Hi, our chromatography customers keep asking for a single-use, crimp-top micro vial for samples they have very little of. They fill it with a fine pipette tip, crimp it, run it overnight and throw it away. It should take 350 µl with the liquid at least 3 mm below the rim. It also has to work with 10 µl, which should stand at least 4 mm deep. The needle is up to 0.7 mm thick and stops 1 mm above the inside floor, and no more than 3 µl may be left below it. Samples come in water, alcohols, acetonitrile or chlorinated solvents, and many spoil in UV and blue light. Some labs autoclave the vials open at 121 °C, others store them at -40 °C.

It must take standard 8 mm crimp caps with a 4 mm hole. That means a collar 7.2 to 7.6 mm across and 2.9 mm high at its edge, overhanging the neck by 0.5 to 0.9 mm a side, with a flat ring at least 0.5 mm wide for the septum. Crimping and decapping put up to 40 N on it, the needle 5 N. It sits in a sampler sleeve with a 7.4 mm hole that takes 18 mm of its length; we'll shape the seat inside to suit. A gripper needs 5 mm of straight side just above the sleeve. Keep the whole thing under 35 mm long, without the cap.

We'd sell about a million a year, so aim for 12 cents each to make. We're an ordinary labware firm: injection and blow moulding, a toolroom, coating and printing, hot glass work with an annealing oven, and the usual resin, glass and closure suppliers.

The designer's answer:

**What a 10 µl sample and an 8 mm cap demand**

The vial has two volume jobs that pull apart. For 350 µl it wants a wide body, and for 10 µl it wants a very narrow one. The cap fixes the top, and the sleeve limits the body to less than 7.4 mm. The loads are:
- 40 N squeezing the collar during crimping, between the septum on the rim and the cap's skirt folded underneath.
- 40 N pulling up on the collar during decapping, with the barrel held.
- 5 N down from the needle while the vial sits in its sleeve.

**Decisions**

1. **One vessel, with no insert.** A plain outer vial with a narrow insert would also serve small samples. It needs two vessels formed and one placed in the other, a million times a year. At 12 cents I choose one piece that is wide above and narrow below.

2. **Amber borosilicate glass, hydrolytic class 1.** Polypropylene would be cheap, but chlorinated solvents swell it. Clear glass with a coloured coat adds a step and a layer that can be scratched. Glass coloured right through absorbs UV and blue light, takes the listed solvents and stands 121 °C, far below its annealing temperature near 550 °C.

3. **Formed from tube, not moulded.** The barrel's bore is 5.4 mm and the neck's is 4.2 mm, so a solid core that shaped the inside could not be pulled out. Blowing would give poor control of the narrow lower end. Tube already has an even wall, and a flame can shape both ends while it spins.

4. **Barrel: 7 mm tube with a 0.8 mm wall.** It leaves 0.2 mm a side in the 7.4 mm sleeve. A 1.0 mm wall would take about 43 µl from the straight barrel alone, and most of the volume margin with it.

5. **Length: 30 mm.** Each millimetre of barrel holds π/4 × 5.4² = 22.9 µl. The vial holds 0.40 ml with the level 4 mm below the rim. A barrel 2 mm shorter would leave only 4.1 mm of straight side above the sleeve, and the gripper needs 5 mm. Going on towards 35 mm would add volume that the brief doesn't ask for, and cost glass and needle travel.

6. **A two-angle lower end.**
   - A flat floor across the 5.4 mm bore would leave 22.9 µl under the needle.
   - A plain 28° cone (angle to the axis) with the same small well would leave under 1 µl, but 10 µl would stand only 2.8 mm deep in it.
   - A 5° taper all the way up to the barrel would be about 26 mm long inside, and leave the gripper no straight side just above the sleeve.
   - So a 28° cone runs out into a slender 5° stem, joined by large curves. The first 2.8 mm above the floor hold about 2 µl. The next 3.1 mm, with a mean bore of about 1.8 mm, hold the other 8 µl. The sample stands 5.9 mm deep.

7. **A thinner wall in the stem.** One millimetre above the floor, the stem is 2.03 mm across outside. A 0.8 mm wall there would leave a bore of 0.43 mm, and the 0.7 mm needle would not enter. I let the wall thin as the glass is drawn, to 0.56 mm. The bore at that height is then 0.91 mm, which clears the needle by 0.1 mm a side. Our flame work should not go below 0.5 mm.

8. **A collar and neck for the crimp.**
   - The collar is 7.4 mm across and 2.9 mm high at its edge, measured to the corners before rounding. The neck is 5.8 mm across, so the overhang is 0.8 mm a side.
   - The collar's underside slopes at 15°, and the cap's skirt folds onto it.
   - The neck's root radii are 0.2 mm, because sharp inside corners raise stress in glass.

9. **Mouth and rim.** The 4.2 mm bore is wider than the cap's 4 mm hole. Radii of 0.5 mm lead the cap on outside and the pipette tip in inside. Between them lies a flat ring from 5.2 to 6.4 mm in diameter, 0.6 mm wide. At 40 N it presses on the septum with 40 / 10.9 mm² = 3.7 MPa.

10. **Shoulder.** A rounded 45° shoulder joins barrel and neck and keeps the wall near 0.8 mm. The barrel's straight side ends 24.1 mm above the tip, which leaves 6.1 mm above the sleeve for the gripper.

**From tube to closed tip**

A million a year suits a rotary machine that carries spinning tubes from flame to flame.

- **Collar and neck:** the tube's end is heated and rolled round a plug. This needs a shape that is round about one axis, a straight bore that lets the plug out, and rounded edges. The collar's section is 1.87 times the tube's, so about 5.4 mm of tube must be gathered into its 2.9 mm.
- **Taper:** the tube is heated until its wall thickens, then pulled to a waist. A pull alone would thin the wall in step with the diameter, to about 0.23 mm in the stem. This needs flowing curves, here with radii of 13 mm outside and 12 mm inside at the waist.
- **Tip:** the flame parts the waist and closes it into a dome of 0.9 mm radius with a floor 1.2 mm thick.
- **Annealing:** an oven near 550 °C relieves the stress left by the flame.
- **No grinding:** the tooled collar and the fire-finished rim are used as they are, which saves an operation.

Only the tube is bought. Caps, septa and sleeves are separate articles.

**Order of work**

1. Tool the collar, neck and mouth on the tube's end.
2. Draw the taper, then part and close the tip.
3. Gauge the length, bore and collar.
4. Anneal, then inspect under polarised light.
5. Pack clean. There is nothing to assemble.
6. The user fills the vial, crimps the cap on and lowers the vial into its sleeve.

**Check against the brief**

| Target | Verdict |
|---|---|
| 350 µl, level at least 3 mm below the rim | Met: 0.40 ml at 4 mm below |
| 10 µl at least 4 mm deep | Met on size: 5.9 mm; to be tested that no air stays trapped under so small a sample |
| At most 3 µl under the needle | Met: about 0.5 µl (0.1 in the well's dome, 0.4 in the stem above it) |
| 0.7 mm needle, 1 mm off the floor | Open: 0.1 mm clearance a side when centred, but the barrel has 0.2 mm of play a side in the sleeve, so the needle can touch. The seat must centre the cone, and the errors of stem, seat and needle must add up to less than 0.1 mm; otherwise the stem must be made wider, inside and out |
| 8 mm crimp finish | Met on size: 7.4 mm collar, 2.9 mm high, 0.8 mm overhang; crimping to be tested |
| Septum ring at least 0.5 mm wide | Met: 0.6 mm |
| Mouth no narrower than the 4 mm cap hole | Met: 4.2 mm |
| 40 N at the neck | To be tested: mean tension in decapping is 40 / 12.6 mm² = 3.2 MPa, higher at the root radii |
| 5 N from the needle | To be tested with the sleeve's seat |
| 7.4 mm sleeve, 18 mm deep | Met: 7 mm barrel |
| 5 mm of straight side above the sleeve | Met: 6.1 mm |
| Under 35 mm long | Met: 30 mm |
| Listed solvents | Met by the glass |
| 121 °C and -40 °C | To be tested, with sudden changes and with water samples freezing, which can crack the glass |
| UV and blue light | To be tested, through the stem's 0.56 mm wall as well as the barrel's |
| 12 cents | Not costed; one piece, stock tube, no coat and no grinding serve it, but tube, machine time and scrap have to be priced before release |

**What I accept or leave open**

- The stem's wall is 70% as thick as the barrel's, so it is paler and shades the last of the sample less. This stays open: if the stem lets too much light through, the tube must be a darker amber.
- The stem is the fragile part. Each newton sideways at the tip bends it to about 3.2 MPa (3.5 mm lever over a section modulus of 1.09 mm³). The sleeve's seat should therefore carry the cone, not the tip.
- A needle more than 0.1 mm off centre touches the stem's wall, so the sleeve's seat has to centre the cone.
- At the full 0.40 ml, about 10 µl stands in the neck.
- The vial cannot stand by itself.

design.py (build123d, millimetres) builds the pieces and their assembly, and ends with product, the parts list, where each made piece names the folder of its shop programs. Its other words: bodies: what moves as one, the first standing still; order: each copy with the way it comes from, and how far; stands: false if it is held, hung or bolted down; yearly: how many are made in a year; spec: the ratings, loads, sizes and flows of such a product.

FILE: design.py
from math import cos, radians, sin, tan

from build123d import *


# Barrel: the glass tube as it comes
LENGTH = 30
BARREL_D = 7
WALL = 0.8  # the 0.4 ml fill stands 4 mm below the rim

# ND8 crimp finish, for 8 mm aluminium and push-on caps
COLLAR_D = 7.4
COLLAR_H = 2.9
NECK_D = 5.8
BORE_D = 4.2
UNDERSIDE_ANGLE = 15  # the cap's skirt is folded onto this slope
RIM_R = 0.5  # leads the cap on and a pipette tip in; the flat between seals on the septum
COLLAR_EDGE_R = 0.3
NECK_ROOT_R = 0.2

# Shoulder
SHOULDER_Z = 24.7
SHOULDER_ANGLE = 45
SHOULDER_R = 1.4
INNER_SHOULDER_R = 0.8

# Drawn taper: a cone that runs out into a slender stem; angles are to the axis
CONE_Z = 9.8
CONE_ANGLE = 28
CONE_R = 4.5
WAIST_R = 13
STEM_ANGLE = 5
TIP_R = 0.9

# Well that gathers the last of the sample under the needle.
# Drawing thins the tube's wall along the stem, to no less than the flame's limit of 0.5.
FLOOR = 1.2
WELL_R = 0.4  # lets a 0.7 needle down to the floor
INNER_WAIST_R = 12  # blends the cone's wall into the stem's thinner one

# Depth at which the vial stands in the autosampler's support sleeve
SLEEVE_DEPTH = 18


def taper(radius, cone_z, cone_rounding, waist_rounding, end_z, end_r):
    """Corners (r, z, rounding) from a domed end on the axis up to the barrel."""
    stem, cone = radians(STEM_ANGLE), radians(CONE_ANGLE)
    dome_r, dome_z = end_r * cos(stem), end_z + end_r * (1 - sin(stem))
    waist_z = (dome_r - radius + cone_z * tan(cone) - dome_z * tan(stem)) / (tan(cone) - tan(stem))
    waist_r = dome_r + (waist_z - dome_z) * tan(stem)
    return [(0, end_z, 0), (dome_r, dome_z, 0), (waist_r, waist_z, waist_rounding), (radius, cone_z, cone_rounding)]


def shoulder(radius, z, rounding, neck_radius, neck_rounding):
    """Corners (r, z, rounding) from the barrel in to the neck."""
    rise = (radius - neck_radius) / tan(radians(SHOULDER_ANGLE))
    return [(radius, z, rounding), (neck_radius, z + rise, neck_rounding)]


collar_z = LENGTH - COLLAR_H
neck_top_z = collar_z - (COLLAR_D - NECK_D) / 2 * tan(radians(UNDERSIDE_ANGLE))
inner_radius = BARREL_D / 2 - WALL
inner_cone_z = CONE_Z + WALL * tan(radians(CONE_ANGLE / 2))
inner_shoulder_z = SHOULDER_Z - WALL * tan(radians(SHOULDER_ANGLE / 2))

# The wall's two faces, each from the axis up to the rim
OUTSIDE = [
    *taper(BARREL_D / 2, CONE_Z, CONE_R, WAIST_R, 0, TIP_R),
    *shoulder(BARREL_D / 2, SHOULDER_Z, SHOULDER_R, NECK_D / 2, NECK_ROOT_R),
    (NECK_D / 2, neck_top_z, NECK_ROOT_R),
    (COLLAR_D / 2, collar_z, COLLAR_EDGE_R),
    (COLLAR_D / 2, LENGTH, RIM_R),
]
INSIDE = [
    *taper(inner_radius, inner_cone_z, CONE_R - WALL, INNER_WAIST_R, FLOOR, WELL_R),
    *shoulder(inner_radius, inner_shoulder_z, INNER_SHOULDER_R, BORE_D / 2, INNER_SHOULDER_R),
    (BORE_D / 2, LENGTH, RIM_R),
]


def make_vial():
    """Amber glass vial, tip on the origin, mouth up."""
    outside = [(r, z) for r, z, _ in OUTSIDE]
    inside = [(r, z) for r, z, _ in INSIDE]
    with BuildPart() as vial:
        with BuildSketch(Plane.XZ) as section:
            with BuildLine():
                RadiusArc(*outside[:2], -TIP_R)
                Polyline(*outside[1:], *reversed(inside[1:]))
                RadiusArc(*inside[:2], -WELL_R)
                Line(inside[0], outside[0])
            make_face()
            for r, z, rounding in OUTSIDE + INSIDE:
                if rounding:
                    fillet(section.vertices().sort_by_distance((r, z))[0], rounding)
        revolve(axis=Axis.Z)
    return vial.part


if __name__ == "__main__":
    vial = make_vial()
    assembly = Compound(children=[
        Location((0, 0, 0)) * vial,  # Vial-1
    ])

on_barrel = [BARREL_D / 2, 0, (CONE_Z + SHOULDER_Z) / 2]
above_sleeve = [BARREL_D / 2, 0, (SLEEVE_DEPTH + SHOULDER_Z) / 2]
on_collar = [COLLAR_D / 2, 0, LENGTH - COLLAR_H / 2]

product = {
    "name": "Amber conical micro vial, 0.4 ml, ND8 crimp neck",
    "yearly": 1000000,
    # The true grade is amber borosilicate of hydrolytic class 1
    "pieces": {"Vial": {"folder": "vial", "material": "amber glass", "finish": "amber glass"}},
    "bodies": {"vial": ["Vial-1"]},
    "order": [{"put": ["Vial-1"]}],
    "stands": False,  # it is held in the fingers or a sleeve
    "spec": {
        "size": [COLLAR_D, COLLAR_D, LENGTH],
        "grams": 1,
        "mates": [["Vial-1", "crimp 8 neck"]],  # ND8
        "wetted": ["Vial-1"],
        "meets": ["water", "ethanol", "acetonitrile", "solvents", "autoclave"],
        "range_c": [-40, 121],
        # Cap, 1.3 mm septum, sleeve and needle are separate articles
        "acts": [
            {"act": "lift", "mate": "bench", "grip": "Vial-1", "at": on_barrel,
             "from": 0, "to": LENGTH, "by": ["weight"],
             "curve": [[0, 0.01], [LENGTH, 0.01]], "source": "worked"},
            # It is filled, capped and crimped in the hand: the vial is held still and the mate travels
            {"act": "fill", "mate": "fine pipette tip", "grip": "Vial-1", "at": on_barrel,
             "from": 0, "to": 20, "by": ["tip brushing the bore"],
             "curve": [[0, 0], [5, 0.05], [20, 0.05]], "source": "estimated"},
            {"act": "place the cap", "mate": "ND8 crimp cap with septum", "grip": "Vial-1", "at": on_barrel,
             "from": 0, "to": 3, "by": ["skirt sliding on the collar", "septum landing on the rim"],
             "curve": [[0, 0], [0.5, 0.1], [2.9, 0.1], [3, 0.5]], "source": "estimated"},
            # Septum squeeze and force on the rim, not the hand's on the crimper
            {"act": "crimp", "mate": "8 mm crimper on an ND8 cap", "grip": "Vial-1", "at": on_barrel,
             "from": 0, "to": 0.3, "by": ["septum squeezed on the rim", "skirt folding under the collar"],
             "curve": [[0, 0], [0.15, 15], [0.3, 40]], "source": "estimated"},
            # In and out of the sleeve the vial is gripped by the cap over its collar
            {"act": "lower into the sleeve", "mate": "support sleeve for 7 mm conical vials", "grip": "Vial-1", "at": on_collar,
             "from": 0, "to": SLEEVE_DEPTH, "by": ["weight", "taper landing on its seat"],
             "curve": [[0, -0.01], [SLEEVE_DEPTH - 0.1, -0.01], [SLEEVE_DEPTH, 0.5]], "source": "estimated"},
            # The vial is steadied above the sleeve and the needle travels
            {"act": "pierce the septum", "mate": "autosampler needle", "grip": "Vial-1", "at": above_sleeve,
             "from": 0, "to": 29, "by": ["septum on the needle"],
             "curve": [[0, 0], [1.5, 4], [2, 1], [29, 1]], "source": "estimated"},
            {"act": "tube from hole", "mate": "support sleeve for 7 mm conical vials", "grip": "Vial-1", "at": on_collar,
             "from": 0, "to": SLEEVE_DEPTH, "by": ["weight"],
             "curve": [[0, 0.01], [SLEEVE_DEPTH, 0.01]], "source": "worked"},
            # Pull on the collar, not the hand's force on the decapper
            {"act": "decap", "mate": "8 mm decapper on an ND8 cap", "grip": "Vial-1", "at": on_barrel,
             "from": 0, "to": 3, "by": ["skirt unfolding over the collar"],
             "curve": [[0, 0], [0.5, 40], [1.2, 5], [3, 0]], "source": "estimated"},
        ],
    },
}
